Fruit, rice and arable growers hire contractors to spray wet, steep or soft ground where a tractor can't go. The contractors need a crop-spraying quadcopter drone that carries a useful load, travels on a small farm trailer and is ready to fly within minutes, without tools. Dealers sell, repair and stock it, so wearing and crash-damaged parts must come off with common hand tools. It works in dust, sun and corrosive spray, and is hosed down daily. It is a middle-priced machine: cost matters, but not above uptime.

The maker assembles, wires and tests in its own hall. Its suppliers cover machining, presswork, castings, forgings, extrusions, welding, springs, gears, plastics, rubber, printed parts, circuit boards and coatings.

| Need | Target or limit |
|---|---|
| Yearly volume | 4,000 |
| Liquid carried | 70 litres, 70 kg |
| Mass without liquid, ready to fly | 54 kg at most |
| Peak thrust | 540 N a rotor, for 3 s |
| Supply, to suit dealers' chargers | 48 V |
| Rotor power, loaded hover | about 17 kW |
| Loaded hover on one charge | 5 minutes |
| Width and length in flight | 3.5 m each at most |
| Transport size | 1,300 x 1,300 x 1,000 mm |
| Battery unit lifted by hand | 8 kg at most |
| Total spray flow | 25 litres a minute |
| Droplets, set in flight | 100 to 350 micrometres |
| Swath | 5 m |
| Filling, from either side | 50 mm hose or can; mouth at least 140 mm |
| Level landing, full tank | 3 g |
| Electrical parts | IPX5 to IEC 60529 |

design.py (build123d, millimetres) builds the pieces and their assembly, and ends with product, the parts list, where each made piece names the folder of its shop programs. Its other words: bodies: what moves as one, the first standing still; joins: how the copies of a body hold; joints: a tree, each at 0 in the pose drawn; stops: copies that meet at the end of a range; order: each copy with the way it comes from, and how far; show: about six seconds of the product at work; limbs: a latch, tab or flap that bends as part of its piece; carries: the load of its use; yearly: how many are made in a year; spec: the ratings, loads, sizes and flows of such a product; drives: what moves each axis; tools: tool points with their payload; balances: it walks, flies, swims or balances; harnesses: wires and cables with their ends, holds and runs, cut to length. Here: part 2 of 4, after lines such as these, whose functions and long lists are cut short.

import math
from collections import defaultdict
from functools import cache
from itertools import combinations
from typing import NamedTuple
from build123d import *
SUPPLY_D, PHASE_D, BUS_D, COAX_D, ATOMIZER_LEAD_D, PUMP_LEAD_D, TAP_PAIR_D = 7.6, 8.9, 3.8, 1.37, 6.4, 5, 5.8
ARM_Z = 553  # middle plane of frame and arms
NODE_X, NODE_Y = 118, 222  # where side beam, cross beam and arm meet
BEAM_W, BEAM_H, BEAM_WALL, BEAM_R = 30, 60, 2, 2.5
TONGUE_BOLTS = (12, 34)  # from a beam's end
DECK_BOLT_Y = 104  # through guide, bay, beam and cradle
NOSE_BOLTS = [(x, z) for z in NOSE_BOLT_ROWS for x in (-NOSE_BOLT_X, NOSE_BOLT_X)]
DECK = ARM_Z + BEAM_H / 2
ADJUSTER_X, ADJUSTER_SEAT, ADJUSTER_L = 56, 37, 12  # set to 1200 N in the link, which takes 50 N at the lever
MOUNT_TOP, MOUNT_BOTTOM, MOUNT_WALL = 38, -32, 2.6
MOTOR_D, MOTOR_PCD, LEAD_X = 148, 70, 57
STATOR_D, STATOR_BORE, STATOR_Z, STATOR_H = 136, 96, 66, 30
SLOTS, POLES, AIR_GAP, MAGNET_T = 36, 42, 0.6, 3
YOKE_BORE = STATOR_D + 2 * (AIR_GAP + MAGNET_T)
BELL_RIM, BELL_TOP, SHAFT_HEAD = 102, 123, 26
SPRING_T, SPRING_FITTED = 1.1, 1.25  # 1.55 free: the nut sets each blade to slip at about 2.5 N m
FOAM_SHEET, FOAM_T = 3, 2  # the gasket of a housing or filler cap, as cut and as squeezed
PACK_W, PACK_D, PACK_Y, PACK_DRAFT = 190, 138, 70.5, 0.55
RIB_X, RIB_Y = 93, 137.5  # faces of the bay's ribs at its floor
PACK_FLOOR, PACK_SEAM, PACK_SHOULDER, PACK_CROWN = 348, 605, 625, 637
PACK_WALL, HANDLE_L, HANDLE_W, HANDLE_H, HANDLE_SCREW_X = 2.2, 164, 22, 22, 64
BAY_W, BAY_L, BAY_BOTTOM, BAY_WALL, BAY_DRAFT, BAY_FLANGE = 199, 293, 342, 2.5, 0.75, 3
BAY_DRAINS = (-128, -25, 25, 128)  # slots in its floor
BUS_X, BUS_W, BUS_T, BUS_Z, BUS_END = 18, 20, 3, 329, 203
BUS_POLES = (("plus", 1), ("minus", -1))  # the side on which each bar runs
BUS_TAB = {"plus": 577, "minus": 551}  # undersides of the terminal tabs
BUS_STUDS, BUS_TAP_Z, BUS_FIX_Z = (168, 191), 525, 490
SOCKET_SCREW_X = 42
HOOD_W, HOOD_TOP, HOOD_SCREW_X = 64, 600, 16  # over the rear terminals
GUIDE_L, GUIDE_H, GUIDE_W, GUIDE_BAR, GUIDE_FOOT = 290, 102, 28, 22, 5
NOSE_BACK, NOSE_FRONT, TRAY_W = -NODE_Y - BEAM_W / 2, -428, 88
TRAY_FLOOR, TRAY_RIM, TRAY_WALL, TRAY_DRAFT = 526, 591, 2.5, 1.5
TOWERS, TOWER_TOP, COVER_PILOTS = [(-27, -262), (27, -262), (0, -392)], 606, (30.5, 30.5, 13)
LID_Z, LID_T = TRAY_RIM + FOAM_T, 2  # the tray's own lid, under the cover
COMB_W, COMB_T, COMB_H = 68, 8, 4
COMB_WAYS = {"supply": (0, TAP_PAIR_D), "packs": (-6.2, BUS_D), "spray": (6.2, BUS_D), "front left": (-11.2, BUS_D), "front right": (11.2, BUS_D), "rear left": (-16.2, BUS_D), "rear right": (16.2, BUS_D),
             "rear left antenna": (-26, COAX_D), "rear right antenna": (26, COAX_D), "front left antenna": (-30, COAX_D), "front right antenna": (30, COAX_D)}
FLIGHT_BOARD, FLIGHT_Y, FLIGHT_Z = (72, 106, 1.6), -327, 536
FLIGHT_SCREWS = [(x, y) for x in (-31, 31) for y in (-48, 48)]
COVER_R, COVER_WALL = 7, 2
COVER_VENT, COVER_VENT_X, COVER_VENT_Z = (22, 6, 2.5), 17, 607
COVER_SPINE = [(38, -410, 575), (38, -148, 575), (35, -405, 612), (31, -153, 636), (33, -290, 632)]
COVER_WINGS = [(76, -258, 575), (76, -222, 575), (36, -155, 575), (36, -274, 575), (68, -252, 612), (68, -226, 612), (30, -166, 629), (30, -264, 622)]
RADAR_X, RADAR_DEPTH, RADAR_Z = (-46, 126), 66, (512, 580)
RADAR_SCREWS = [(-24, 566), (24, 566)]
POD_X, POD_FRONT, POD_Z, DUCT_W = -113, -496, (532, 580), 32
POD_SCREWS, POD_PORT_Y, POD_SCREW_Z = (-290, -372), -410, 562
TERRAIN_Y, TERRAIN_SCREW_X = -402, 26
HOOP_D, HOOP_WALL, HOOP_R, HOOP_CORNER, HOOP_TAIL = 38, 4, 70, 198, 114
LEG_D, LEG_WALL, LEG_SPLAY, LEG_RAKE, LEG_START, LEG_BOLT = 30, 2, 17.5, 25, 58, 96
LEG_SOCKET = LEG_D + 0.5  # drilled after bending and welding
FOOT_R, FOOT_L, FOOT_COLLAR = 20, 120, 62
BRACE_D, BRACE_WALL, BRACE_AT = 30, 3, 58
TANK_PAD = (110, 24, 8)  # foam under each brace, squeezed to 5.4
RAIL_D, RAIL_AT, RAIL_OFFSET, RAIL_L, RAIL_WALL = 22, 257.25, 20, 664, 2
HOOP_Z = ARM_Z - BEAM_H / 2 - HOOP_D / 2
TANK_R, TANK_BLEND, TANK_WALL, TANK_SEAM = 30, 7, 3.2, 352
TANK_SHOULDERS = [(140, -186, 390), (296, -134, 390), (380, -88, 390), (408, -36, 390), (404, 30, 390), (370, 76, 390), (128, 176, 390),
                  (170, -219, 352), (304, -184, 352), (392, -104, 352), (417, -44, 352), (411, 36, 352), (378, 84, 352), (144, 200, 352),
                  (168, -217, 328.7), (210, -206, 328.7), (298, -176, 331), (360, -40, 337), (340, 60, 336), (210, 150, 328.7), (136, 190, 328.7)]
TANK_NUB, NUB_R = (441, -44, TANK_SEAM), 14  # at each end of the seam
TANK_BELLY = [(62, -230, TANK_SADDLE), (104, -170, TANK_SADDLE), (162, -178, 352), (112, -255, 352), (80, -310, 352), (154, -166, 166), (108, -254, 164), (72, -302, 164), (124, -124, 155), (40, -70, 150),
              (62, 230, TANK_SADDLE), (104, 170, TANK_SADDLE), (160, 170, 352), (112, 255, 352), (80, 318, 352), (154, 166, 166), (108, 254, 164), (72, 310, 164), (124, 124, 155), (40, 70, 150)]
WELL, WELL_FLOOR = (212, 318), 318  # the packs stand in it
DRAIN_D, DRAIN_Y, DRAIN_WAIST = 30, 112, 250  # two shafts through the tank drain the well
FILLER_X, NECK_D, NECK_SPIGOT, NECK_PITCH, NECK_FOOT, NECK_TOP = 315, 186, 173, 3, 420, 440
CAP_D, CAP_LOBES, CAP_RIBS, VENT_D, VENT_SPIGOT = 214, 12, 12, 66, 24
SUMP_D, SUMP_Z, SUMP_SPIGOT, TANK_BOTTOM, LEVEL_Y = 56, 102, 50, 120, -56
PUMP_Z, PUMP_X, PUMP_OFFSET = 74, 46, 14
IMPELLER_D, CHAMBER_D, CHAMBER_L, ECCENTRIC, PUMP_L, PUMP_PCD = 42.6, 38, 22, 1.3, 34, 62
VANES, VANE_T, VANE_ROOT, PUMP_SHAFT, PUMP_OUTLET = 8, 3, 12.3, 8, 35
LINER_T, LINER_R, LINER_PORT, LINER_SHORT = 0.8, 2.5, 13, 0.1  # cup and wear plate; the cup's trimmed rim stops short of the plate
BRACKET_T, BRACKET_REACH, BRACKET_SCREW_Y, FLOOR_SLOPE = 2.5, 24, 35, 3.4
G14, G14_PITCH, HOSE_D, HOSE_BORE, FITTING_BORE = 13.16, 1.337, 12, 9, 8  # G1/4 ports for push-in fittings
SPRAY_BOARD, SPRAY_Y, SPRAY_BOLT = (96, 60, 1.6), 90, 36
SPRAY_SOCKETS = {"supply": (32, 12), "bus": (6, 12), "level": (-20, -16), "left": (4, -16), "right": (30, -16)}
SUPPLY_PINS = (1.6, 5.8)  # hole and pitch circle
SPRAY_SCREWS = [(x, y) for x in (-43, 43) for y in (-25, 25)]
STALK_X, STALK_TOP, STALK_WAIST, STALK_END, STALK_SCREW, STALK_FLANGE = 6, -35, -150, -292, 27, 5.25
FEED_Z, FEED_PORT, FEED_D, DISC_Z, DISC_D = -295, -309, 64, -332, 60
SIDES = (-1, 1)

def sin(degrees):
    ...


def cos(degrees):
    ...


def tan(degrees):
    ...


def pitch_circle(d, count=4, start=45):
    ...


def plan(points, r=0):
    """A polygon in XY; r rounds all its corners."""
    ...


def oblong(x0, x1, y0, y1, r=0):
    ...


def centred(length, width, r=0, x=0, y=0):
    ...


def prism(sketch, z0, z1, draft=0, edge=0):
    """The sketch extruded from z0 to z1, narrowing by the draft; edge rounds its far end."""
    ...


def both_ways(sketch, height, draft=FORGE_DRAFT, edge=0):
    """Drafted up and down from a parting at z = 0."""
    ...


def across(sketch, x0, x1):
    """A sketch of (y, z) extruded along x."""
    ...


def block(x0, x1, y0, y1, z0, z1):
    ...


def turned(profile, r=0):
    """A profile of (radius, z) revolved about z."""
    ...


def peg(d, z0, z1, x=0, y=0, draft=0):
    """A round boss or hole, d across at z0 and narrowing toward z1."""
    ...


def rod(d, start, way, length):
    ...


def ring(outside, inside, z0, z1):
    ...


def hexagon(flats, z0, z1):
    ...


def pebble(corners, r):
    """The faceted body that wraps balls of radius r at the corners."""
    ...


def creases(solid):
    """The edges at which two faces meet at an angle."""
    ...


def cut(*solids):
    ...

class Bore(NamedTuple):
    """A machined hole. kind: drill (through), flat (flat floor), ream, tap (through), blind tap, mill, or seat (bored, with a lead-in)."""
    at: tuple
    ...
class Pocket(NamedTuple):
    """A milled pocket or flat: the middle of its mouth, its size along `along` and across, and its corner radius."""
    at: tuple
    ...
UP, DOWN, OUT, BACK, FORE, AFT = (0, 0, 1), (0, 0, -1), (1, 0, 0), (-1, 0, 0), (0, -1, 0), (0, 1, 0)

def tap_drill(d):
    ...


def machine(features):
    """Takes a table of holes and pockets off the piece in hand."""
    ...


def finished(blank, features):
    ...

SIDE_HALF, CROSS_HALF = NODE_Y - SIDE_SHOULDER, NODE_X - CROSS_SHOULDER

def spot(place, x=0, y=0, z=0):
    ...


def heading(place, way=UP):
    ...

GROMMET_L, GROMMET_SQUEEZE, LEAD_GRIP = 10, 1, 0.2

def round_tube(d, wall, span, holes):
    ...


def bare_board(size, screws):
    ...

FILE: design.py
def make_spray_board():
    (x, y), (hole, circle) = SPRAY_SOCKETS["supply"], SUPPLY_PINS
    return finished(bare_board(SPRAY_BOARD, SPRAY_SCREWS), [Bore((x + dx, y + dy, 0), UP, hole, SPRAY_BOARD[2]) for dx, dy in pitch_circle(circle)])


# ======================================================================= Battery bay and packs

def bay_end(z):
    """The outside of the bay's end wall at that height."""
    return BAY_L / 2 - (DECK + BAY_FLANGE - z) * tan(BAY_DRAFT)


def tap_height(pole, end):
    """The plus taps stand back by the length of their fuses."""
    return BUS_TAP_Z + (18 * end if pole == "plus" else 0)


BAY_HOLES = [Bore((x * BUS_X, s * (bay_end(z) + 0.5), z), (0, -s, 0), 4.5, 4) for pole, x in BUS_POLES for s in SIDES for z in (BUS_FIX_Z, tap_height(pole, s))]


@cache
def bay_moulding():
    rim, floor, w = DECK + BAY_FLANGE, BAY_BOTTOM + 3, BAY_WALL
    with BuildPart() as bay:
        add(prism(centred(BAY_W, BAY_L, 16), rim, BAY_BOTTOM, BAY_DRAFT, 4))
        add(prism(centred(2 * NODE_X + BEAM_W - 2, BAY_L - 6, 6), rim, DECK, 1))
        cut(prism(centred(BAY_W - 2 * w, BAY_L - 2 * w, 16 - w), rim, floor, BAY_DRAFT, 1.5))
        for s in SIDES:
            add([prism(centred(2, 250, 0.8, s * x), floor - 1, PACK_FLOOR, 1) for x in (58, 78)])
            # ribs that guide each pack over its whole height, with 0.5 of play
            ribs = [*(centred(20, 6.6, 0, s * (RIB_X + 10), y) for y in (-110, -30, 30, 110)), *(centred(6.6, 20, 0, x, s * (RIB_Y + 10)) for x in (-68, 68))]
            add([prism(rib, floor - 1, rim - 6, PACK_DRAFT) & prism(centred(BAY_W - 2, BAY_L - 2), rim, floor - 1, BAY_DRAFT) for rib in ribs])
            cut(prism(centred(62, 22, 3, 0, s * PACK_Y), floor, BAY_BOTTOM - 1, 2), *(peg(4.7, floor, BAY_BOTTOM - 1, x * SOCKET_SCREW_X, s * PACK_Y, 2) for x in SIDES))
            cut(*(prism(centred(30, 10, 4, s * 36, y), floor, BAY_BOTTOM - 1, 2) for y in BAY_DRAINS))
            cut(*(peg(6.9, rim, DECK - 1, x * NODE_X, s * DECK_BOLT_Y, 2) for x in SIDES))
    return bay.part


def make_battery_bay():
    return finished(bay_moulding(), BAY_HOLES)


def bus_path(pole):
    """The strip's middle line: a tab at each end, down the bay's walls and under both sockets."""
    low, high = BUS_Z + BUS_T / 2, BUS_TAB[pole] + BUS_T / 2
    half = [(bay_end(low) + BUS_T / 2, low), (bay_end(high) + BUS_T / 2, high), (BUS_END, high)]
    return [(-y, z) for y, z in half[::-1]] + half


def bus_holes(pole):
    return [hole for s in SIDES for hole in (
        Bore((0, s * PACK_Y, BUS_Z), UP, 6.6, BUS_T), *(Bore((0, s * y, BUS_TAB[pole] + BUS_T), DOWN, 8.7, BUS_T) for y in BUS_STUDS),
        *(Bore((0, s * (bay_end(z) + BUS_T + 0.2), z), (0, -s, 0), d, BUS_T + 0.4, kind) for z, d, kind in ((BUS_FIX_Z, 4.5, "drill"), (tap_height(pole, s), 4, "tap"))))]


def make_busbar(pole):
    with BuildPart() as bar:
        with BuildSketch(Plane.YZ):
            with BuildLine():
                FilletPolyline(bus_path(pole), radius=1.5 * BUS_T)
            trace(line_width=BUS_T)
        extrude(amount=BUS_W / 2, both=True)
        machine(bus_holes(pole))
    return bar.part


def hood_body(w):
    return prism(oblong(w - HOOD_W / 2, HOOD_W / 2 - w, BAY_L / 2 + 0.5 + w, NODE_Y + 12 - w, 7 - w), DECK, HOOD_TOP - w, 2, 4 - w)


def make_terminal_cover():
    with BuildPart() as cover:
        add(hood_body(0))
        cut(hood_body(2), prism(oblong(-HOOD_W, HOOD_W, BUS_STUDS[0] - 9, BUS_STUDS[1] + 9), DECK, HOOD_TOP - 5, 3))
        add([peg(9.4, HOOD_TOP - 1, DECK, s * HOOD_SCREW_X, NODE_Y, 0.6) for s in SIDES])
        cut(*(peg(5, DECK, HOOD_TOP, s * HOOD_SCREW_X, NODE_Y, 0.6) for s in SIDES))
    return cover.part


# Guide: x along the beam, y up from the bay's flange, z outward
PAWL_TIP = PACK_SHOULDER + 0.3 - DECK - BAY_FLANGE
PAWL = [(GUIDE_H - GUIDE_BAR + 1, 0), (GUIDE_H - GUIDE_BAR - 6, 0), (PAWL_TIP, -12.5)]  # inner face of the sprung pawl that keeps a pack down
PAWL_W, PAWL_T = 30, 2.2
GUIDE_HOLES = [Bore((s * DECK_BOLT_Y, -0.5, GUIDE_W / 2), AFT, 6.6, 6) for s in SIDES]


def guide_arch(inset):
    a, b, top = GUIDE_L / 2 - inset, GUIDE_L / 2 - GUIDE_BAR + inset, GUIDE_H - inset
    under = GUIDE_H - GUIDE_BAR + inset
    face = plan([(-a, inset), (10 - a, top), (a - 10, top), (a, inset), (b, inset), (b - 8, under), (8 - b, under), (-b, inset)])
    for height, r in ((top, 32 - inset), (under, 10 + inset)):
        face = face.fillet_2d(r, [v for v in face.vertices() if abs(v.Y - height) < 0.01])
    return face


def guide_room():
    room = Solid.make_loft([guide_arch(2.8).outer_wire(), Pos(0, 0, GUIDE_W - 2.8) * guide_arch(3.2).outer_wire()], ruled=True)
    return room.fillet(5.2, [e for e in room.edges().group_by(Axis.Z)[-1] if e.center().Y > 5])


@cache
def guide_moulding():
    with BuildPart() as guide:
        arch = prism(guide_arch(0), 0, GUIDE_W, 0.6)
        add(arch.fillet(8, [e for e in arch.edges().group_by(Axis.Z)[-1] if e.center().Y > 5]))
        add(prism(oblong(GUIDE_BAR - GUIDE_L / 2 - 9, GUIDE_L / 2 - GUIDE_BAR + 9, 0, GUIDE_FOOT), 0, GUIDE_W - 2, 0.6))
        cut(guide_room())
        add(across(plan(PAWL + [(y, z + PAWL_T) for y, z in PAWL[::-1]]), PACK_Y - PAWL_W / 2, PACK_Y + PAWL_W / 2))
    return guide.part


def make_battery_guide():
    return finished(guide_moulding(), GUIDE_HOLES)


def make_pack_case():
    w = PACK_WALL
    with BuildPart() as case:
        add(prism(centred(PACK_W, PACK_D, 16), PACK_SEAM, PACK_FLOOR, PACK_DRAFT, 4))
        cut(prism(centred(PACK_W - 2 * w, PACK_D - 2 * w, 16 - w), PACK_SEAM, PACK_FLOOR + w, PACK_DRAFT, 1.8))
        cut(prism(centred(62, 22, 3), PACK_FLOOR + w, PACK_FLOOR - 1, 2))
    return case.part


BUTTONS, BUTTON_D = [(-70, -45), (70, -45)], 16
GRIP_WELL = [(-52, 0), (-36, -38), (36, -38), (52, 0), (36, 38), (-36, 38)]


def make_pack_lid():
    w, well = PACK_WALL, PACK_CROWN - 20
    with BuildPart() as lid:
        add(prism(centred(PACK_W, PACK_D, 16), PACK_SEAM, PACK_SHOULDER, 1, 0.8))
        add(prism(centred(PACK_W - 14, PACK_D - 8, 14), PACK_SHOULDER - 1, PACK_CROWN, 8, 3))
        cut(prism(centred(PACK_W - 2 * w, PACK_D - 2 * w, 16 - w), PACK_SEAM, PACK_SHOULDER - w, 1))
        cut(prism(centred(PACK_W - 14 - 2 * w, PACK_D - 8 - 2 * w, 14 - w), PACK_SHOULDER - 3, PACK_CROWN - w, 8))
        add(prism(plan([(x * 1.055, y * 1.06) for x, y in GRIP_WELL], 12), PACK_CROWN - 1, well - w, 10))
        cut(prism(plan(GRIP_WELL, 10), PACK_CROWN, well, 10, 3))
        # tongues that locate the lid in the case for welding
        add([prism(centred(30, 2, 0.5, x, s * (PACK_D / 2 - w - 1.15)), PACK_SEAM + 0.5, PACK_SEAM - 3, 1) + prism(centred(30, 3, 0.5, x, s * (PACK_D / 2 - w - 0.85)), PACK_SHOULDER - 1, PACK_SEAM, 0.5)
             for x in (-50, 50) for s in SIDES])
        cut(*(peg(4.7, PACK_CROWN, PACK_CROWN - 3, s * HANDLE_SCREW_X, 0, 2) for s in SIDES), *(peg(BUTTON_D + 0.3, PACK_CROWN, PACK_CROWN - 3, x, y, 1) for x, y in BUTTONS))
    return lid.part


def make_pack_handle():
    def arch(w):
        side = plan([(w - HANDLE_L / 2, -1), (w + 5 - HANDLE_L / 2, HANDLE_H - 5 - w), (-40, HANDLE_H - w), (40, HANDLE_H - w), (HANDLE_L / 2 - 5 - w, HANDLE_H - 5 - w), (HANDLE_L / 2 - w, -1)])
        body = Plane.XZ * prism(side, -20, 20) & prism(centred(200, HANDLE_W - 2 * w), 0, 30, 3)
        return body.fillet(4.5 - w, [e for e in body.edges() if e.center().Z > 1])

    with BuildPart() as handle:
        add(arch(0))
        cut(arch(2.6))
        add([peg(9, HANDLE_H - 4.5, 0, s * HANDLE_SCREW_X, 0, 1) for s in SIDES])
        cut(*(peg(3.5, 0, 15, s * HANDLE_SCREW_X, 0, 0.5) for s in SIDES))
    return handle.part


# ======================================================================= Nose

def tray_side(z):
    return TRAY_W / 2 - (TRAY_RIM - z) * tan(TRAY_DRAFT)


PORT_D, BREATHER = 12, (0, -262)  # the barometer breathes through the floor


def pod_holes(x, way):
    return [*(Bore((x, y, POD_SCREW_Z), way, 4.5, 4) for y in POD_SCREWS), Bore((x, POD_PORT_Y, POD_SCREW_Z), way, PORT_D, 4)]


RADAR_PORT, TERRAIN_PORT = (22, 548), (-14, TERRAIN_Y - 10)
TRAY_CUTS = [Pocket((0, NOSE_BACK + 3, 560), FORE, OUT, (120, 96), 3, 10), Pocket((0, NOSE_FRONT - 3, 560), AFT, OUT, (120, 96), 3, 10),
             Pocket((0, NOSE_BACK, TRAY_RIM - COMB_H + 2), FORE, OUT, (COMB_W, 2 * COMB_H + 4), 4, 2),
             *[Bore((x, NOSE_BACK, ARM_Z + z), FORE, 6.6, 6) for x, z in NOSE_BOLTS],
             *[Bore((x, NOSE_FRONT, z), AFT, 5.5, 6) for x, z in RADAR_SCREWS], Bore((RADAR_PORT[0], NOSE_FRONT, RADAR_PORT[1]), AFT, PORT_D, 6),
             *pod_holes(-tray_side(POD_SCREW_Z) - 0.5, OUT)]
TRAY_TAPS = [*[Bore((x, FLIGHT_Y + y, FLIGHT_Z), DOWN, 3, 5.5, "blind tap") for x, y in FLIGHT_SCREWS],
             *[Bore((s * TERRAIN_SCREW_X, TERRAIN_Y, TRAY_FLOOR), UP, 4, 9.2, "blind tap") for s in SIDES], Bore((*TERRAIN_PORT, TRAY_FLOOR), UP, PORT_D, 3)]
TRAY_END_WALL = 2.4  # at the rim, after facing


@cache
def tray_casting():
    half, w, floor, top = TRAY_W / 2, TRAY_WALL, TRAY_FLOOR + TRAY_WALL, TOWER_TOP - LID_T
    with BuildPart() as tray:
        add(prism(oblong(-half, half, NOSE_FRONT - 1.9, NOSE_BACK + 1.9, 8), TRAY_RIM, TRAY_FLOOR, TRAY_DRAFT, 3))
        cut(prism(oblong(w - half, half - w, NOSE_FRONT + TRAY_END_WALL, NOSE_BACK - TRAY_END_WALL, 5), TRAY_RIM, floor, TRAY_DRAFT, 1.5))
        add([peg(17.5, floor - 1, top, x, y, 1.5) for x, y in TOWERS])
        add([peg(8, floor - 1, FLIGHT_Z, x, FLIGHT_Y + y, 3.5) for x, y in FLIGHT_SCREWS])
        cut(*(peg(13, TRAY_FLOOR, top - 3, x, y, 1.5) for x, y in TOWERS), *(peg(4.4, top - 3.5, top, x, y, 5) for x, y in TOWERS))
        cut(peg(PORT_D - 1, floor, TRAY_FLOOR - 1, *TERRAIN_PORT, 6), peg(5, floor, TRAY_FLOOR - 1, *BREATHER, 6))
        add([peg(9, floor - 1, TRAY_FLOOR + 14, s * TERRAIN_SCREW_X, TERRAIN_Y, 3.5) for s in SIDES])
    return tray.part


def make_nose_tray():
    return finished(tray_casting(), TRAY_CUTS + TRAY_TAPS)


LID_PLAN = (-TRAY_W / 2, TRAY_W / 2, NOSE_FRONT, NOSE_BACK + 2, 7)
LID_RIB_X, TOWER_SEAL = 17, 12.4  # the gasket's holes are tight on the towers


def make_tray_lid():
    """It seats on the three towers, and so squeezes its gasket by a third; the cover's screws hold it."""
    with BuildPart() as lid:
        add(prism(oblong(*LID_PLAN), LID_Z, LID_Z + LID_T, 3))
        add([peg(18.8, LID_Z, TOWER_TOP, x, y, 1.5) for x, y in TOWERS])
        add([prism(oblong(s * LID_RIB_X - 0.8, s * LID_RIB_X + 0.8, -405, -275, 0.5), LID_Z + 1, LID_Z + 11, 1) for s in SIDES])
        add([prism(centred(72, 1.6, 0.5, 0, y), LID_Z + 1, LID_Z + 8, 1) for y in (-370, -330, -290)])
        cut(*(peg(14.8, LID_Z, TOWER_TOP - LID_T, x, y, 1.5) for x, y in TOWERS), *(peg(4.2, TOWER_TOP - LID_T, TOWER_TOP, x, y, 2) for x, y in TOWERS))
    return lid.part


def make_tray_gasket():
    with BuildPart() as gasket:
        extrude(oblong(*LID_PLAN), amount=FOAM_SHEET)
        cut(*(peg(TOWER_SEAL, 0, FOAM_SHEET, x, y) for x, y in TOWERS))
    return gasket.part


def make_cable_comb():
    """One of two like halves; the leads are bedded in its grooves with silicone."""
    with BuildPart() as comb:
        add(prism(centred(COMB_W + 0.3, COMB_T), 0, -COMB_H, 2))
        cut(*(rod(d, (x, -COMB_T, 0), AFT, 2 * COMB_T) for x, d in COMB_WAYS.values()))
    return comb.part


def make_port_grommet():
    """z = 0 is the inside of the tray's wall."""
    r, bore = PORT_D / 2, (BUS_D - LEAD_GRIP) / 2
    with BuildPart() as grommet:
        add(turned([(bore + 0.1, -2.4), (r, -2.4), (r + 0.3, 0), (r + 2, 0), (r + 1.8, 2), (bore + 0.1, 2), (bore, 0)]))
    return grommet.part


def cover_body(r):
    spine, wings = (pebble([(s * x, y, z) for x, y, z in corners for s in SIDES], r) for corners in (COVER_SPINE, COVER_WINGS))
    return spine + wings


def cover_vents():
    """Two slots in the front face air the room over the tray's lid."""
    return [Plane.XZ * prism(centred(*COVER_VENT, s * COVER_VENT_X, COVER_VENT_Z), -NOSE_FRONT - 12, -NOSE_FRONT - 20, 2) for s in SIDES]


def make_nose_cover():
    with BuildPart() as cover:
        add(cover_body(COVER_R))
        cut(cover_body(COVER_R - COVER_WALL) - [peg(7.8, 650, TOWER_TOP, x, y, 0.6) for x, y in TOWERS])
        split(bisect_by=Plane.XY.offset(LID_Z + LID_T))
        cut(*cover_vents())
        cut(*(peg(2.9, TOWER_TOP, TOWER_TOP + depth, x, y, 0.5) for (x, y), depth in zip(TOWERS, COVER_PILOTS)))
    return cover.part


CAMERA_X, CAMERA_Z, CAMERA_SCREW = -78, 552, 17
DUCT_SIDE = -tray_side(POD_Z[0])
POD_FACE = POD_FRONT + (CAMERA_Z - POD_Z[0]) * tan(TRAY_DRAFT)
KEY_WAY = Bore((CAMERA_X - CAMERA_SCREW, NOSE_FRONT, CAMERA_Z), FORE, 9, 4)  # for the driver, to the camera's outer screw
POD_HOLES = [KEY_WAY, *pod_holes(-tray_side(POD_SCREW_Z) + 0.5, BACK), *[Bore((CAMERA_X + x, POD_FACE - 0.5, CAMERA_Z), AFT, d, 4) for x, d in ((-CAMERA_SCREW, 4.5), (0, 12), (CAMERA_SCREW, 4.5))]]


@cache
def pod_moulding():
    """A duct along the tray that ends in a hood beside the radar, and carries the pilot camera."""
    def outline(w):
        right, left, step, back = DUCT_SIDE - w, DUCT_SIDE - DUCT_W + w, RADAR_X[0] - 0.5 - w, NOSE_BACK - 12 - w
        return plan([(right, back), (left, back), (left, NOSE_FRONT - w), (POD_X + w, NOSE_FRONT - w), (POD_X + w, POD_FRONT + w), (step, POD_FRONT + w), (step, NOSE_FRONT + 1), (right, NOSE_FRONT + 9)], 6 - w / 2)

    with BuildPart() as pod:
        add(prism(outline(0), *POD_Z, TRAY_DRAFT, 3.5))
        cut(prism(outline(2.5), POD_Z[0], POD_Z[1] - 2.5, TRAY_DRAFT, 1), peg(9, POD_Z[1], POD_Z[1] - 0.8, DUCT_SIDE - DUCT_W / 2, POD_PORT_Y, 20))
    return pod.part


def make_camera_pod():
    return finished(pod_moulding(), POD_HOLES)


# ======================================================================= Cradle and legs

SIDE_PLANE = Pos(NODE_X, 0, HOOP_Z) * Rot(0, -LEG_SPLAY, 0)  # the right legs lie in its YZ
LEG_L = (HOOP_Z - FOOT_R) / cos(LEG_SPLAY) / cos(LEG_RAKE)  # from the hoop's corner to the ball of the foot


def leg_line(s):
    """In the side plane: x runs down a leg from the hoop's corner, z is the plane's outward normal."""
    return Location(Plane((0, s * HOOP_CORNER, 0), x_dir=(0, s * sin(LEG_RAKE), -cos(LEG_RAKE)), z_dir=OUT))


PLUMB = heading(Rot(0, LEG_SPLAY, 0), DOWN)
HOOP_HOLES = [hole for s in SIDES for hole in (Bore(spot(Rot(0, LEG_SPLAY, 0), 0, s * DECK_BOLT_Y, HOOP_D / 2), PLUMB, 6.6, HOOP_D), Bore(spot(leg_line(s), LEG_BOLT, 0, HOOP_D / 2), BACK, 6.6, HOOP_D))]
# The heads of the side beam's bolts stand in these and locate the cradle
HOOP_HOLES += [Bore(spot(Rot(0, LEG_SPLAY, 0), 0, s * (SIDE_HALF - t), HOOP_D / 2), PLUMB, 11, 12) for s in SIDES for t in TONGUE_BOLTS]
HOOP_HOLES += [Bore(spot(leg_line(s), HOOP_TAIL), heading(leg_line(s), BACK), LEG_SOCKET, HOOP_TAIL - LEG_START, "flat") for s in SIDES]


def make_cradle_hoop():
    with BuildPart() as hoop:
        with BuildLine() as path:
            FilletPolyline(spot(leg_line(-1), HOOP_TAIL), (0, -HOOP_CORNER, 0), (0, HOOP_CORNER, 0), spot(leg_line(1), HOOP_TAIL), radius=HOOP_R)
        with BuildSketch(Plane(path.wire() @ 0, z_dir=path.wire() % 0)):
            Circle(HOOP_D / 2)
            Circle(HOOP_D / 2 - HOOP_WALL, mode=Mode.SUBTRACT)
        sweep(path=path.wire())
        machine(HOOP_HOLES)
    return hoop.part


BRACE_END = spot(SIDE_PLANE * leg_line(1), BRACE_AT)
BRACE_HALF = round(BRACE_END[0] - 3)
LEG_WAY = heading(SIDE_PLANE * leg_line(1), OUT)
BRACE_COPES = [Bore((s * (BRACE_END[0] - 25 * LEG_WAY[0]), -25 * LEG_WAY[1], -25 * LEG_WAY[2]), (s * LEG_WAY[0], *LEG_WAY[1:]), HOOP_D, 50, "flat") for s in SIDES]


def make_cradle_brace():
    return round_tube(BRACE_D, BRACE_WALL, (-BRACE_HALF, BRACE_HALF), BRACE_COPES)


LEG_HOLES = [Bore((x, 0, LEG_D / 2), DOWN, 6.6, LEG_D) for x in (LEG_BOLT, RAIL_AT)]


def make_leg():
    return round_tube(LEG_D, LEG_WALL, (LEG_START, LEG_L), LEG_HOLES)


RAIL_BOLT = HOOP_CORNER + RAIL_AT * sin(LEG_RAKE)
# Rail: x along it, y up the side plane, z outward; a notch seats it on each leg
RAIL_NOTCHES = [Bore((s * (RAIL_BOLT - 25 * sin(LEG_RAKE)), 25 * cos(LEG_RAKE), -RAIL_OFFSET), (s * sin(LEG_RAKE), -cos(LEG_RAKE), 0), LEG_D, 50, "flat") for s in SIDES]
RAIL_HOLES = [*[Bore((s * RAIL_BOLT, 0, RAIL_D / 2), DOWN, 6.6, 4) for s in SIDES], *[Bore((SPRAY_Y + s * SPRAY_BOLT, 0, RAIL_D / 2), DOWN, 4.5, RAIL_D) for s in SIDES]]


def make_tank_rail():
    return round_tube(RAIL_D, RAIL_WALL, (-RAIL_L / 2, RAIL_L / 2), RAIL_NOTCHES + RAIL_HOLES)


def make_foot():
    """A rubber boot with a collar above its ball, stretched over the leg's end."""
    with BuildPart() as foot:
        Sphere(FOOT_R, arc_size2=0, align=None)
        add(turned([(0, 0), (FOOT_R, 0), (FOOT_R + 0.4, FOOT_COLLAR - 30), (FOOT_R + 3, FOOT_COLLAR - 22), (FOOT_R + 3.5, FOOT_COLLAR), (FOOT_R + 3, FOOT_COLLAR + 12),
                    (18.5, FOOT_COLLAR + 28), (17.5, FOOT_L), (0, FOOT_L)]))
        cut(peg(LEG_D - 0.8, 0, FOOT_L), peg(16, 0, -9, draft=10))
    return foot.part


# ======================================================================= Tank

def drain_shaft(s, w=0):
    """Formed by a cone from each half of the mould; they meet at its waist."""
    r = DRAIN_D / 2 + w
    return Pos(0, s * DRAIN_Y, DRAIN_WAIST) * turned([(0, -150), (r + 150 * tan(3), -150), (r, 0), (r + 90 * tan(3), 90), (0, 90)])


def tank_body(w):
    """The tank's outside, or with w the room within a wall of that thickness."""
    shoulders, belly = (pebble([(s * x, y, z) for x, y, z in corners for s in SIDES], TANK_R - w) for corners in (TANK_SHOULDERS, TANK_BELLY))
    with BuildPart() as body:
        add([shoulders, belly, *(Pos(s * TANK_NUB[0], *TANK_NUB[1:]) * Rot(0, 90, 0) * Solid.make_sphere(NUB_R - w) for s in SIDES)])
        fillet(creases(body.part), TANK_BLEND + w)
        cut(prism(centred(WELL[0] + 2 * w, WELL[1] + 2 * w, 20 + w), 460, WELL_FLOOR - w, 1.2, 8 + w))
        cut(*(drain_shaft(s, w) for s in SIDES))
        fillet(creases(body.part), TANK_BLEND - w)
    return body.part


LEVEL_PORT, SUMP_MOUTH = Bore((0, LEVEL_Y, TANK_BOTTOM), UP, 16, 5), Bore((0, 0, TANK_BOTTOM), UP, SUMP_SPIGOT, 5, "flat")
FILLER_MOUTHS = [Bore((s * FILLER_X, 0, NECK_FOOT), DOWN, NECK_SPIGOT, 4, "mill") for s in SIDES]


def make_tank():
    with BuildPart() as tank:
        add(tank_body(0))
        cut(tank_body(TANK_WALL))
        machine([*FILLER_MOUTHS, SUMP_MOUTH, LEVEL_PORT])
    return tank.part


def make_tank_pad():
    with BuildPart() as pad:
        extrude(centred(*TANK_PAD[:2], 4), amount=TANK_PAD[2])
    return pad.part


NECK_DEPTH = 0.54 * NECK_PITCH  # of the threads


def make_filler_neck():
    """A threaded ring, spin-welded into the tank; z = 0 is the strainer's seat, and the cap seals on the lip round it."""
    r, spigot, foot = NECK_D / 2, NECK_SPIGOT / 2, NECK_FOOT - NECK_TOP
    with BuildPart() as neck:
        add(turned([(r - 2.1, SIEVE_T), (r - 1.8, -1.6), (r - 0.16, -3), (r, foot), (r - 3.6, foot), (r - 3.9, -3), (spigot + 0.2, -3), (spigot - 0.05, foot - 4), (spigot - 3, foot - 4),
                    (spigot - 2.7, 0), (spigot + 0.7, 0), (spigot + 0.8, SIEVE_T)]))
    return neck.part


def make_sump_neck():
    """Spin-welded like the fillers; z = 0 is its free end."""
    r, spigot, foot = SUMP_D / 2, SUMP_SPIGOT / 2, SUMP_Z - TANK_BOTTOM
    with BuildPart() as neck:
        add(turned([(r - 1.8, 0), (r - 0.15, -1.8), (r, foot), (spigot, foot), (spigot - 0.1, foot - 3), (spigot - 2.2, foot - 3), (spigot - 2, 0)]))
    return neck.part


SEAL_SHEET, SEAL_T, SIEVE_T = 2.5, 2, 1  # a gasket as cut and as squeezed; the rim of a strainer
CAP_ROOF, CAP_SKIRT, NUT_SKIRT = FOAM_T + SIEVE_T, 15, 13


@cache
def cap_moulding():
    """z = 0 is the strainer's seat on the neck."""
    r, v, top, rim = NECK_D / 2, VENT_SPIGOT / 2, CAP_ROOF + 3, -CAP_SKIRT
    with BuildPart() as cap:
        add(turned([(r - NECK_DEPTH + 0.17, rim), (r + 3, rim), (r + 2.7, top + 3), (r + 1.9, top + 4), (r - 0.4, top + 4), (r - 0.7, top),
                    (v + 0.1, top), (v + 0.05, CAP_ROOF), (r - NECK_DEPTH, CAP_ROOF)]))
        add(ring(CAP_D, NECK_D + 2, rim, rim + 3) - [peg(44, rim, 0, x, y) for x, y in pitch_circle(CAP_D + 32, CAP_LOBES, 15)])
        for k in range(CAP_LOBES):
            add(Rot(0, 0, 360 * k / CAP_LOBES) * (Plane.XZ * prism(plan([(r + 1, rim + 2), (CAP_D / 2 - 1, rim + 2), (r + 7, top), (r + 1, top)]), -2, 2) & prism(centred(300, 3), rim + 2, 10, 1)))
        add([Rot(0, 0, 360 * k / CAP_RIBS) * prism(oblong(VENT_D / 2 + 14, r + 1, -0.9, 0.9), top - 1, top + 1.5, 2) for k in range(CAP_RIBS)])
    return cap.part


def make_filler_cap():
    return finished(cap_moulding(), [Bore((0, 0, -CAP_SKIRT), UP, NECK_D, CAP_SKIRT - 1.5)])


def make_cap_vent():
    """Welded ultrasonically into the cap; air follows the liquid in through four holes, which an umbrella valve shuts against slosh.
    A groove across its seat lets air out too: a warm tank builds no pressure, and the level sensor reads true."""
    r, v = VENT_D / 2, VENT_SPIGOT / 2
    with BuildPart() as vent:
        add(turned([(1.8, 13), (r - 7, 13), (r - 2, 10), (r, 0), (r - 2.2, 0), (r - 4, 8.6), (r - 7.6, 10.8), (v + 1, 10.8), (v + 0.9, 0),
                    (v + 0.08, 0), (v, -4), (v - 1.4, -4), (v - 1.55, 10.8), (1.85, 10.8)]))
        cut(*(peg(4, 10.8, 13, x, y, 1) for x, y in pitch_circle(12)), Rot(0, 0, 45) * prism(oblong(6, 10.4, -0.6, 0.6), 10.8, 11.6, 5))
        add(prism(oblong(r - 2, r + 12, -7, 7, 1.5), 0, 3, 2))
    return vent.part


def make_gasket(outside, inside, sheet=SEAL_SHEET):
    with BuildPart() as gasket:
        with BuildSketch():
            Circle(outside / 2)
            Circle(inside / 2, mode=Mode.SUBTRACT)
        extrude(amount=sheet)
    return gasket.part


CAP_GASKET, SUMP_GASKET = (NECK_D - 2.2, NECK_D - 20), (SUMP_D - 4, SUMP_D - 21)


@cache
def nut_moulding():
    """z = 0 is the end of the sump's neck; it clamps the suction filter's flange on its gasket."""
    r, floor = SUMP_D / 2, -SEAL_T - 3
    with BuildPart() as nut:
        add(turned([(r - NECK_DEPTH + 0.17, NUT_SKIRT), (r + 3, NUT_SKIRT), (r + 2.7, floor - 3), (19, floor - 3), (19.1, floor), (r - NECK_DEPTH, floor)]))
        add([Rot(0, 0, a) * prism(oblong(r + 1, r + 6.5, -1.6, 1.6), NUT_SKIRT, floor - 1, 1) for a in range(0, 360, 20)])
    return nut.part


def make_outlet_nut():
    return finished(nut_moulding(), [Bore((0, 0, NUT_SKIRT), DOWN, SUMP_D, NUT_SKIRT + 0.5)])


# ======================================================================= Pumps

STEM_D, STEM_TOP, MANIFOLD_BORE = 27, SUMP_Z - 2 * SEAL_T - 3 - PUMP_Z, 14

STEM_TAP = Bore((0, 0, STEM_TOP), DOWN, 20, 18, "blind tap")
DRAIN_PORT = Bore((0, 26, 0), FORE, G14, 9, "tap")  # between the pumps, looking aft
STEM_GASKET, FILTER_STUB = (STEM_D + 3, STEM_TAP.d), 16
PUMP_SCREWS = pitch_circle(PUMP_PCD)
PUMP_FLANGE = 56


def stem_bore():
    return peg(17.4, STEM_TOP, -8, draft=0.6)


@cache
def manifold_moulding():
    """A tee under the sump; each flange is the suction cover of a pump."""
    with BuildPart() as manifold:
        add(rod(MANIFOLD_BORE + 6, (-PUMP_X + 1, 0, 0), OUT, 2 * PUMP_X - 2))
        add(Plane(DRAIN_PORT.at, z_dir=FORE) * peg(19.2, 18, 0, draft=1))
        add(turned([(0, -11), (10.5, -11), (12.5, -9), (STEM_D / 2 + 0.22, 0), (STEM_D / 2 - 0.13, STEM_TOP), (0, STEM_TOP)]))
        for s in SIDES:
            face = Plane((s * PUMP_X, 0, 0), x_dir=AFT, z_dir=(-s, 0, 0))
            add(face * prism(centred(PUMP_FLANGE + 1, PUMP_FLANGE, 6, PUMP_OFFSET), 0, 4) & both_ways(centred(6.32, PUMP_FLANGE + 0.4, 0, s * PUMP_X, PUMP_OFFSET), 30, 0.55))
            cut(*(face * peg(4.6, 0, 4, PUMP_OFFSET + x, y, 1) for x, y in PUMP_SCREWS), face * peg(MANIFOLD_BORE, 0, PUMP_X, draft=0.6))
            cut(face * ring(23.2, 19, 0, 1.1))  # for an O-ring 19 x 1.5
        cut(stem_bore(), Plane(DRAIN_PORT.at, z_dir=FORE) * peg(11.4, 0, 20, draft=1))
    return manifold.part


def make_manifold():
    return finished(manifold_moulding(), [STEM_TAP, DRAIN_PORT, DRAIN_PORT._replace(d=tap_drill(G14), depth=20)])


PUMP_PORT = Bore((PUMP_OUTLET, -ECCENTRIC, CHAMBER_L / 2 + 2), BACK, G14, 9, "tap")
PUMP_INLET = ((-15.2, -4), (-15.2, 4), 6.4)  # a slot in the wear plate


def pump_chamber(wall=0):
    """Eccentric to the shaft: the vanes are bent by 1 on their way from inlet to outlet, and by 3.6 on their way back."""
    return Pos(0, -ECCENTRIC) * prism(Face(Wire.make_circle(CHAMBER_D / 2 + wall)), 0, CHAMBER_L + wall, edge=LINER_R + wall)


@cache
def make_pump_liner():
    """A drawn cup on which the vanes run; the housing is moulded over it, and keys it through the outlet."""
    with BuildPart() as liner:
        add(pump_chamber(LINER_T))
        cut(pump_chamber(), peg(10, CHAMBER_L, PUMP_L), rod(LINER_PORT, PUMP_PORT.at, BACK, 20))
        split(bisect_by=Plane.XY.offset(LINER_SHORT))
    return liner.part


def make_wear_plate():
    with BuildPart() as plate:
        with BuildSketch():
            RectangleRounded(PUMP_FLANGE, PUMP_FLANGE, 6)
            with Locations(PUMP_SCREWS):
                Circle(2.25, mode=Mode.SUBTRACT)
            SlotCenterPoint((PUMP_INLET[0][0], 0), *PUMP_INLET[1:], mode=Mode.SUBTRACT)
        extrude(amount=LINER_T)
    return plate.part


def pump_outlet():
    return Plane(PUMP_PORT.at, z_dir=BACK) * peg(11.4, 0, 20, draft=1)


@cache
def housing_moulding():
    """z runs from the wear plate to the motor; the outlet looks along x."""
    with BuildPart() as housing:
        add(prism(centred(PUMP_FLANGE, PUMP_FLANGE, 6), 0, 4, 1))
        add([peg(CHAMBER_D + 8, 0, CHAMBER_L + 4, 0, -ECCENTRIC, 0.6), peg(29, CHAMBER_L, PUMP_L, draft=1)])
        add([peg(9.4, 0, PUMP_L, x, y, 0.6) for x, y in PUMP_SCREWS])
        add(Plane(PUMP_PORT.at, z_dir=BACK) * peg(19.2, 16, 0, draft=1))
        cut(pump_chamber(), make_pump_liner(), peg(CHAMBER_D + 2 * LINER_T, 0, LINER_SHORT, 0, -ECCENTRIC))
        cut(peg(10, CHAMBER_L - 1, PUMP_L), peg(22, PUMP_L - 8, PUMP_L), ring(50.2, 45, 0, 1.5))
        cut(*(peg(5.1, 0, PUMP_L, x, y, 0.5) for x, y in PUMP_SCREWS), pump_outlet())
    return housing.part


def make_pump_housing():
    return finished(housing_moulding(), [PUMP_PORT, PUMP_PORT._replace(d=tap_drill(G14), depth=20)])


def d_bore(d, flat, z0, z1, draft=0):
    return peg(d, z0, z1, draft=draft) & prism(oblong(-d, d, -d, flat), z0, z1, draft)


IMPELLER_L = CHAMBER_L - 0.1


def hub_body():
    return peg(14, 0, IMPELLER_L, draft=0.6) + [Rot(0, 0, 360 * k / VANES) * prism(oblong(5, 9.4, -1.2, 1.2, 0.6), 0, IMPELLER_L, 0.6) for k in range(VANES)]


def make_impeller_hub():
    """Takes the shaft's torque by its flat, and hands it to the rubber by its ribs."""
    with BuildPart() as hub:
        add(hub_body())
        cut(*(d_bore(PUMP_SHAFT + 0.25, PUMP_SHAFT / 2 - 0.88, z, IMPELLER_L / 2, 0.55) for z in (0, IMPELLER_L)))
    return hub.part


def make_impeller():
    with BuildPart() as impeller:
        with BuildSketch():
            Circle(VANE_ROOT)
            with PolarLocations(IMPELLER_D / 4, VANES):
                SlotOverall(IMPELLER_D / 2 - 1, VANE_T)
            with PolarLocations(IMPELLER_D / 2 - 2, VANES):
                Circle(2)
        extrude(amount=IMPELLER_L)
        cut(hub_body())
    return impeller.part


# Bracket: x along the pump from the motor's flange, z up from its axis
BRACKET_X, BRACKET_HALF = PUMP_X + LINER_T + PUMP_L + 4, BRACKET_SCREW_Y + 10
FLOOR_KINK = TANK_BELLY[-1][0] + TANK_R * tan(FLOOR_SLOPE / 2)  # where the tank's floor starts to rise
MOUNT_BOSS_H = 12
BRACKET_SEAT = Pos(BRACKET_REACH - 10, 0, TANK_BOTTOM - PUMP_Z + (BRACKET_X + BRACKET_REACH - 10 - FLOOR_KINK) * tan(FLOOR_SLOPE)) * Rot(0, -FLOOR_SLOPE, 0) * Pos(0, 0, -MOUNT_BOSS_H)
BRACKET_HOLES = [Bore((-1, 0, 0), OUT, 49, BRACKET_T + 2, "flat"), *(Bore((0, y, z), OUT, 4.5, BRACKET_T) for y, z in PUMP_SCREWS[:2]),
                 *(Bore(spot(BRACKET_SEAT, 0, s * BRACKET_SCREW_Y), heading(BRACKET_SEAT, DOWN), 8, BRACKET_T) for s in SIDES)]  # wide, for the tank's tolerance


def bracket_section():
    def under(x, t=0):
        return (x, round(BRACKET_SEAT.position.Z + (x - BRACKET_SEAT.position.X) * tan(FLOOR_SLOPE) - t / cos(FLOOR_SLOPE), 3))

    return [(0, 16), (BRACKET_T, 16), under(BRACKET_T, BRACKET_T), under(BRACKET_REACH, BRACKET_T), under(BRACKET_REACH), under(0)]


def make_pump_bracket():
    """Hangs each pump from the tank's floor, so that the outlet carries none of it."""
    with BuildPart() as bracket:
        extrude(Plane.XZ * plan(bracket_section(), 0.8), amount=BRACKET_HALF, both=True)
        machine(BRACKET_HOLES)
    return bracket.part


SPRAY_BOX, SPRAY_BOARD_Z, SPRAY_WALL = (SPRAY_BOARD[0] + 8, SPRAY_BOARD[1] + 8), 8, 2.5
SOCKET_H = 15  # from the board to the sealing face of a round socket
SPRAY_LID_Z = SPRAY_BOARD_Z + SPRAY_BOARD[2] + SOCKET_H
SPRAY_DROP = SPRAY_BOX[1] / 2 + 18  # from the rail to the middle of the box
SPRAY_LID_SCREWS = [(x * (SPRAY_BOX[0] / 2 + 3.4), y * 22) for x in SIDES for y in SIDES]
SPRAY_GASKET = (*SPRAY_BOX, 5, 4)


def make_spray_box():
    """The lid seats on four posts, which set the squeeze of its gasket."""
    rim = SPRAY_LID_Z - FOAM_T
    with BuildPart() as box:
        add(prism(centred(SPRAY_BOX[0] + 0.6, SPRAY_BOX[1] + 0.6, 5), 0, rim, 0.8))
        add([prism(centred(18, 32, 6, s * SPRAY_BOLT, SPRAY_DROP - 10), 0, 3, 1) for s in SIDES])
        for x, y in SPRAY_LID_SCREWS:
            add([peg(7.2, 0, SPRAY_LID_Z, x, y, 0.8), prism(centred(6, 4, 0, x - math.copysign(3, x), y), 0, rim, 0.8)])
            cut(peg(2.4, SPRAY_LID_Z, SPRAY_LID_Z - 9, x, y, 0.5), peg(3.6, 0, SPRAY_LID_Z - 11, x, y, 0.8))
        cut(*(peg(4.6, 0, 4, s * SPRAY_BOLT, SPRAY_DROP, 1) for s in SIDES))
        cut(prism(centred(SPRAY_BOX[0] - 2 * SPRAY_WALL, SPRAY_BOX[1] - 2 * SPRAY_WALL, 2.5), rim, 2.4, 0.8))
        add([peg(6.4, 2, SPRAY_BOARD_Z, x, y, 1) for x, y in SPRAY_SCREWS])
        cut(*(peg(2.35, SPRAY_BOARD_Z, 1.8, x, y, 0.5) for x, y in SPRAY_SCREWS))
    return box.part


def socket_size(name):
    return 8 if name == "level" else 12


def make_spray_lid():
    length, width = SPRAY_BOX[0] + 19, SPRAY_BOX[1] + 6
    with BuildPart() as lid:
        add(prism(centred(length, width, 4), -4, SPRAY_WALL, 2, 1.5))
        cut(prism(centred(length - 4.4, width - 4.4, 1.8), -4, 0, 2))  # its skirt keeps the wash jet off the gasket
        cut(*(peg(3.4, 0, SPRAY_WALL, x, y, 2) for x, y in SPRAY_LID_SCREWS), *(peg(socket_size(name) + 0.7, 0, SPRAY_WALL, *at, 2) for name, at in SPRAY_SOCKETS.items()))
    return lid.part


# ======================================================================= Atomizers

PAD_OUTLINE = [(-24, 4), (-24, -4), (-10, -34.5), (10, -34.5), (24, -4), (24, 4), (10, 34.5), (-10, 34.5)]
STALK_OUTSIDE = [(21, STALK_TOP), (21, STALK_TOP - 40), (18, STALK_TOP - 70), (17.5, STALK_WAIST), (18.3, STALK_END + 85), (21.3, STALK_END + 68), (22, STALK_END)]
STALK_INSIDE = [(19, STALK_TOP), (18.6, STALK_TOP - 40), (15.9, STALK_TOP - 70), (15.4, STALK_WAIST), (16.2, STALK_END + 85), (19.1, STALK_END + 68), (19.8, STALK_END)]


def make_atomizer_stalk():
    """Parted along its length; the motor sits in the bell at its foot."""
    side, ear = Plane.XZ, STALK_SCREW + 4
    with BuildPart() as stalk:
        add(turned([(0, STALK_TOP), *STALK_OUTSIDE, (0, STALK_END)]))
        add(prism(plan(PAD_OUTLINE, 5), STALK_TOP, STALK_TOP - 6) & side * both_ways(oblong(-40, 40, STALK_TOP - STALK_FLANGE, 0), 38, 0.6))
        add(prism(plan([(-3.9, 0), (-3.5, -ear), (3.5, -ear), (3.9, 0), (3.5, ear), (-3.5, ear)], 3), STALK_END, STALK_END + 16) & side * both_ways(oblong(-40, 40, STALK_END - 9, STALK_END + 14), 34, 1))
        cut(turned([(0, STALK_TOP), *STALK_INSIDE, (0, STALK_END)]))
        cut(*(peg(5.5, STALK_TOP, STALK_TOP - 6, 0, s * STALK_SCREW) for s in SIDES), *(peg(2.9, STALK_END, STALK_END + 11, 0, s * STALK_SCREW, 0.5) for s in SIDES))
    return stalk.part


PAD_HOLES = [((0, 0), 20), ((0, -STALK_SCREW), 5.5), ((0, STALK_SCREW), 5.5)]


def make_stalk_pad():
    """A rubber cushion that takes the edge off a knock on the stalk."""
    with BuildPart() as pad:
        extrude(plan(PAD_OUTLINE, 5), amount=MOUNT_BOTTOM - STALK_TOP)
        cut(*(peg(d, 0, 4, *at) for at, d in PAD_HOLES))
    return pad.part


FEED_TAP = Bore((-27, 0, FEED_PORT), OUT, G14, 9, "tap")
FEED_BORE_L = 21


@cache
def feed_moulding():
    """Leads the liquid from a side inlet into a sleeve round the disc's hub."""
    with BuildPart() as feed:
        add(peg(FEED_D, FEED_Z, FEED_Z - 3, draft=2))
        add(peg(26, FEED_Z, DISC_Z + 8, draft=1))
        add((rod(19, FEED_TAP.at, OUT, FEED_BORE_L) + prism(oblong(-30, -6, -9.7, 9.7), FEED_Z, FEED_PORT, 0.7)) & block(FEED_TAP.at[0], 0, -20, 20, -340, FEED_Z))
        cut(peg(20.4, DISC_Z + 8, FEED_Z - 3, draft=1), peg(7, FEED_Z, FEED_Z - 4, draft=1), *(peg(4, FEED_Z, FEED_Z - 4, 0, s * STALK_SCREW, 1) for s in SIDES))
        cut(Plane(FEED_TAP.at, z_dir=OUT) * peg(11.4, 0, FEED_BORE_L, draft=1), prism(oblong(-24.5, -12.5, -7.2, 7.2, 1), FEED_Z, FEED_Z - 5.8, 1))
    return feed.part


def make_feed_head():
    return finished(feed_moulding(), [FEED_TAP, FEED_TAP._replace(d=tap_drill(G14), depth=FEED_BORE_L)])


def make_spray_disc():
    """Radial ribs alternate with teeth at the rim, which break the film into droplets."""
    r = DISC_D / 2
    with BuildPart() as disc:
        add(turned([(0, 0), (r, 0), (r - 0.1, 2.2), (7, 2.6), (5.4, 4.5), (5.2, 10), (0, 10)]))
        add([Rot(0, 0, a) * prism(oblong(15, r - 1, -0.6, 0.6), 1.5, 4.5, 2) for a in range(0, 360, 15)])
        add([peg(1.8, 1.5, 7, x, y, 2) for x, y in pitch_circle(DISC_D - 3, 24, 7.5)])
        cut(d_bore(5.2, 2.1, 0, 10, 0.52))
    return disc.part


# ======================================================================= Bought parts

def shank(d, length):
    return [(0, -length), (0.4 * d, -length), (d / 2, 0.1 * d - length), (d / 2, 0)]


def make_cap_screw(d, length):
    head, key = {3: (5.5, 2.5), 4: (7, 3), 5: (8.5, 4), 6: (10, 5), 8: (13, 6)}[d]
    with BuildPart() as screw:
        add(turned([*shank(d, length), (head / 2, 0), (head / 2, 0.9 * d), (head / 2 - 0.1 * d, d), (0, d)]))
        cut(hexagon(key, 0.45 * d, d))
    return screw.part


def make_button_screw(d, length):
    head, high, key = {4: (7.6, 2.2, 2.5), 5: (9.5, 2.75, 3), 6: (10.5, 3.3, 4)}[d]
    with BuildPart() as screw:
        add(turned([*shank(d, length), (head / 2, 0), (head / 2, 0.15 * high), (0.45 * head, 0.4 * high), (0.26 * head, high), (0, high)]))
        cut(hexagon(key, 0.35 * high, high))
    return screw.part


def make_tapping_screw(d, length):
    with BuildPart() as screw:
        add(turned([(0, -length), (0.1 * d, -length), (d / 2, 0.8 * d - length), (d / 2, 0), (0.95 * d, 0), (0.95 * d, 0.48 * d), (0.62 * d, 0.83 * d), (0, 0.83 * d)]))
        cut(*(Rot(0, 0, a) * prism(centred(d, 0.2 * d), 0.4 * d, d) for a in (0, 90)))
    return screw.part


def make_shoulder_screw(length):
    """ISO 7379, shoulder 10, thread M8; z = 0 is the end of the shoulder."""
    with BuildPart() as screw:
        add(turned([(0, -13), (3.3, -13), (4, -12.3), (4, -2.8), (3.1, -2.8), (3.1, 0), (5, 0), (5, length), (8, length), (8, length + 6.4), (7.4, length + 7), (0, length + 7)]))
        cut(hexagon(5, length + 2.8, length + 7))
    return screw.part


def make_lock_nut(d):
    flats, high, over = {4: (7, 3.2, 5), 5: (8, 4.7, 6.2), 6: (10, 5.2, 7), 8: (13, 6.8, 9.2)}[d]
    with BuildPart() as nut:
        add([hexagon(flats, 0, high), peg(0.94 * flats, high, over, draft=20)])
        cut(peg(d, 0, over))
    return nut.part


def make_set_screw():
    with BuildPart() as screw:
        add(turned([*shank(8, ADJUSTER_L), (0, 0)]))
        cut(hexagon(4, -5, 0))
    return screw.part


def make_thin_nut():
    with BuildPart() as nut:
        add(hexagon(13, 0, 4))
        cut(peg(8, 0, 4))
    return nut.part


def make_ring(outside, inside, height):
    with BuildPart() as part:
        add(ring(outside, inside, 0, height))
    return part.part


def make_round_part(profile):
    with BuildPart() as part:
        add(turned(profile))
    return part.part


def make_dowel(d, length):
    r = d / 2
    return make_round_part([(0, 0), (r - 0.2, 0), (r, 0.8), (r, length - 0.3), (r - 0.3, length), (0, length)])


OUTER_RING = [(17.5, 0), (21, 0), (21, 12), (17.5, 12), (17.5, 11.7), (13.55, 11.7), (13.55, 0.3), (17.5, 0.3)]  # drawn in one with its balls and seals
DISC_SPRING = [(10, 0), (10, SPRING_T), (5.1, SPRING_FITTED), (5.1, SPRING_FITTED - SPRING_T)]
BOSS_H = 13
WELD_BOSS = [(5.7, -3), (7.9, -3), (7.9, 0), (16, 0), (16, 3), (11, 3), (11, BOSS_H), (G14 / 2, BOSS_H), (G14 / 2, 1), (5.7, 1)]
MOUNT_BOSS = [(0, 0), (16, 0), (16, 3), (9, 3), (9, MOUNT_BOSS_H), (3, MOUNT_BOSS_H), (3, 2), (0, 2)]
CLINCH_NUT = [(3, -0.9), (4.35, -0.9), (4.35, 0), (5.5, 0), (5.5, 4), (3, 4)]
SHAFT_SEAL = [(4, 0), (6, 0), (7, 5), (9.5, 5), (9.5, 0), (11, 0), (11, 7), (5, 7), (4, 2)]
RAIL_PLUG = [(0, 1), (7, 0), (7, -11), (8.4, -11), (9.5, -8), (8.4, -7.5), (9.5, -4.5), (8.4, -4), (9, -1), (9, 0), (11, 0), (10.6, 2.5), (8, 4), (0, 5)]
VENT_VALVE = [(0, 9), (3, 9), (9.5, 10.4), (9.5, 11), (8.6, 11), (3, 10), (1.9, 10), (1.9, 13), (2.5, 13), (1.5, 15), (0, 15)]  # its rim is drawn 0.2 into its seat
PACK_BUTTON = [(0, -10), (8, -10), (8, 0), (11, 0), (10.5, 2.5), (7, 2.5), (6.5, 1.6), (0, 2)]
SCREW_BOOT = [(0, 3.4), (3, 3.4), (5.35, 1.4), (5.35, 0), (7.5, 0), (7.5, 1), (4, 4.6), (0, 4.6)]
BREATHER_PATCH = [(0, 0), (6, 0), (6, 0.3), (0, 0.3)]
FILLER_SIEVE = [(NECK_SPIGOT / 2, 0), (NECK_SPIGOT / 2, SIEVE_T), (82.2, SIEVE_T), (82.2, -6), (68.6, -54.2), (0, -54.2), (0, -55), (69.3, -55), (83.2, -6), (83.5, 0)]


FLANGED_BUSH_COMPOSITE_BORE = 10  # shaft diameter
FLANGED_BUSH_COMPOSITE_OD = 12  # housing bore
FLANGED_BUSH_COMPOSITE_L = 9  # length in all, flange included
FLANGED_BUSH_COMPOSITE_FLANGE = 18  # flange diameter
FLANGED_BUSH_COMPOSITE_WALL = 1.0  # wall and flange thickness
FLANGED_BUSH_COMPOSITE_CH = 0.6  # length of the 20 degree lead-in outside


def make_flanged_bush_composite_bush():
    lead = FLANGED_BUSH_COMPOSITE_CH * math.tan(math.radians(20))
    with BuildPart() as bush:
        with Locations((0, 0, FLANGED_BUSH_COMPOSITE_WALL - FLANGED_BUSH_COMPOSITE_L)):
            Cylinder(FLANGED_BUSH_COMPOSITE_OD / 2, FLANGED_BUSH_COMPOSITE_L, align=(Align.CENTER, Align.CENTER, Align.MIN))
        chamfer(bush.edges().filter_by(GeomType.CIRCLE).sort_by(Axis.Z)[0], FLANGED_BUSH_COMPOSITE_CH, lead, reference=bush.faces().filter_by(GeomType.CYLINDER)[0])
        Cylinder(FLANGED_BUSH_COMPOSITE_FLANGE / 2, FLANGED_BUSH_COMPOSITE_WALL, align=(Align.CENTER, Align.CENTER, Align.MIN))
        Cylinder(FLANGED_BUSH_COMPOSITE_BORE / 2, 3 * FLANGED_BUSH_COMPOSITE_L, mode=Mode.SUBTRACT)
        fillet(bush.edges().filter_by(GeomType.CIRCLE).group_by(Axis.Z)[-1].sort_by(SortBy.RADIUS)[0], 0.9 * FLANGED_BUSH_COMPOSITE_WALL)  # the bend
        with Locations((0, -FLANGED_BUSH_COMPOSITE_FLANGE / 2, 0)):
            Box(0.1 + 0.008 * FLANGED_BUSH_COMPOSITE_OD, FLANGED_BUSH_COMPOSITE_FLANGE, 3 * FLANGED_BUSH_COMPOSITE_L, mode=Mode.SUBTRACT)  # the joint
    return bush.part


def make_filler_strainer():
    # The mesh over its windows isn't drawn
    with BuildPart() as sieve:
        add(turned(FILLER_SIEVE))
        cut(*(peg(40, -56, -53, x, y) for x, y in [(0, 0), *pitch_circle(90, 6)]))
    return sieve.part


def make_suction_filter():
    # The mesh over its windows isn't drawn
    with BuildPart() as sieve:
        add(turned([(8, -3 - FILTER_STUB), (STEM_TAP.d / 2, -3 - FILTER_STUB), (STEM_TAP.d / 2, -3), (26.2, -3), (26.2, 0), (17.4, 0), (16.5, 38), (0, 38), (0, 37), (15.5, 37), (16, 0), (8, 0)]))
        cut(*(Rot(0, 0, a) * block(-20, 20, -9, 9, 4, 34) for a in (0, 90)))
    return sieve.part


def make_o_ring(inside, cord):
    with BuildPart() as seal:
        Torus((inside + cord) / 2, cord / 2)
    return seal.part


def make_stator():
    """Laminated, wound and impregnated."""
    r, top = STATOR_D / 2, STATOR_Z + STATOR_H
    with BuildPart() as stator:
        with BuildSketch(Plane.XY.offset(STATOR_Z)):
            Circle(r - 16)
            with PolarLocations(r - 9, SLOTS):
                Rectangle(16, 4)
            with PolarLocations(r - 0.9, SLOTS):
                Rectangle(1.5, 9)
            Circle(STATOR_BORE / 2, mode=Mode.SUBTRACT)
        extrude(amount=STATOR_H)
        add([Rot(0, 0, 360 * k / SLOTS) * across(oblong(-4.2, 4.2, STATOR_Z - 4, top + 4, 3), r - 15, r - 2.5) for k in range(SLOTS)])
    return stator.part


def make_magnet_ring():
    with BuildPart() as yoke:
        add(ring(MOTOR_D, YOKE_BORE, STATOR_Z - 4, BELL_RIM))
        with BuildSketch(Plane.XY.offset(STATOR_Z)):
            with PolarLocations((YOKE_BORE - MAGNET_T + 0.4) / 2, POLES):
                Rectangle(MAGNET_T + 0.4, 8.5)
        extrude(amount=STATOR_H)
    return yoke.part


CELLS, CELL_T, CELL_TOP = 13, 9.4, 596
KEY_PIN = (4, 4)  # keeps a reversed pack off the blades
SIGNAL_PINS, SOCKET_LEAD = [(x, -5.5) for x in (-6, -2, 2, 6)], (-38, 337)  # CAN high, CAN low, return and bay address; x and z of the lead
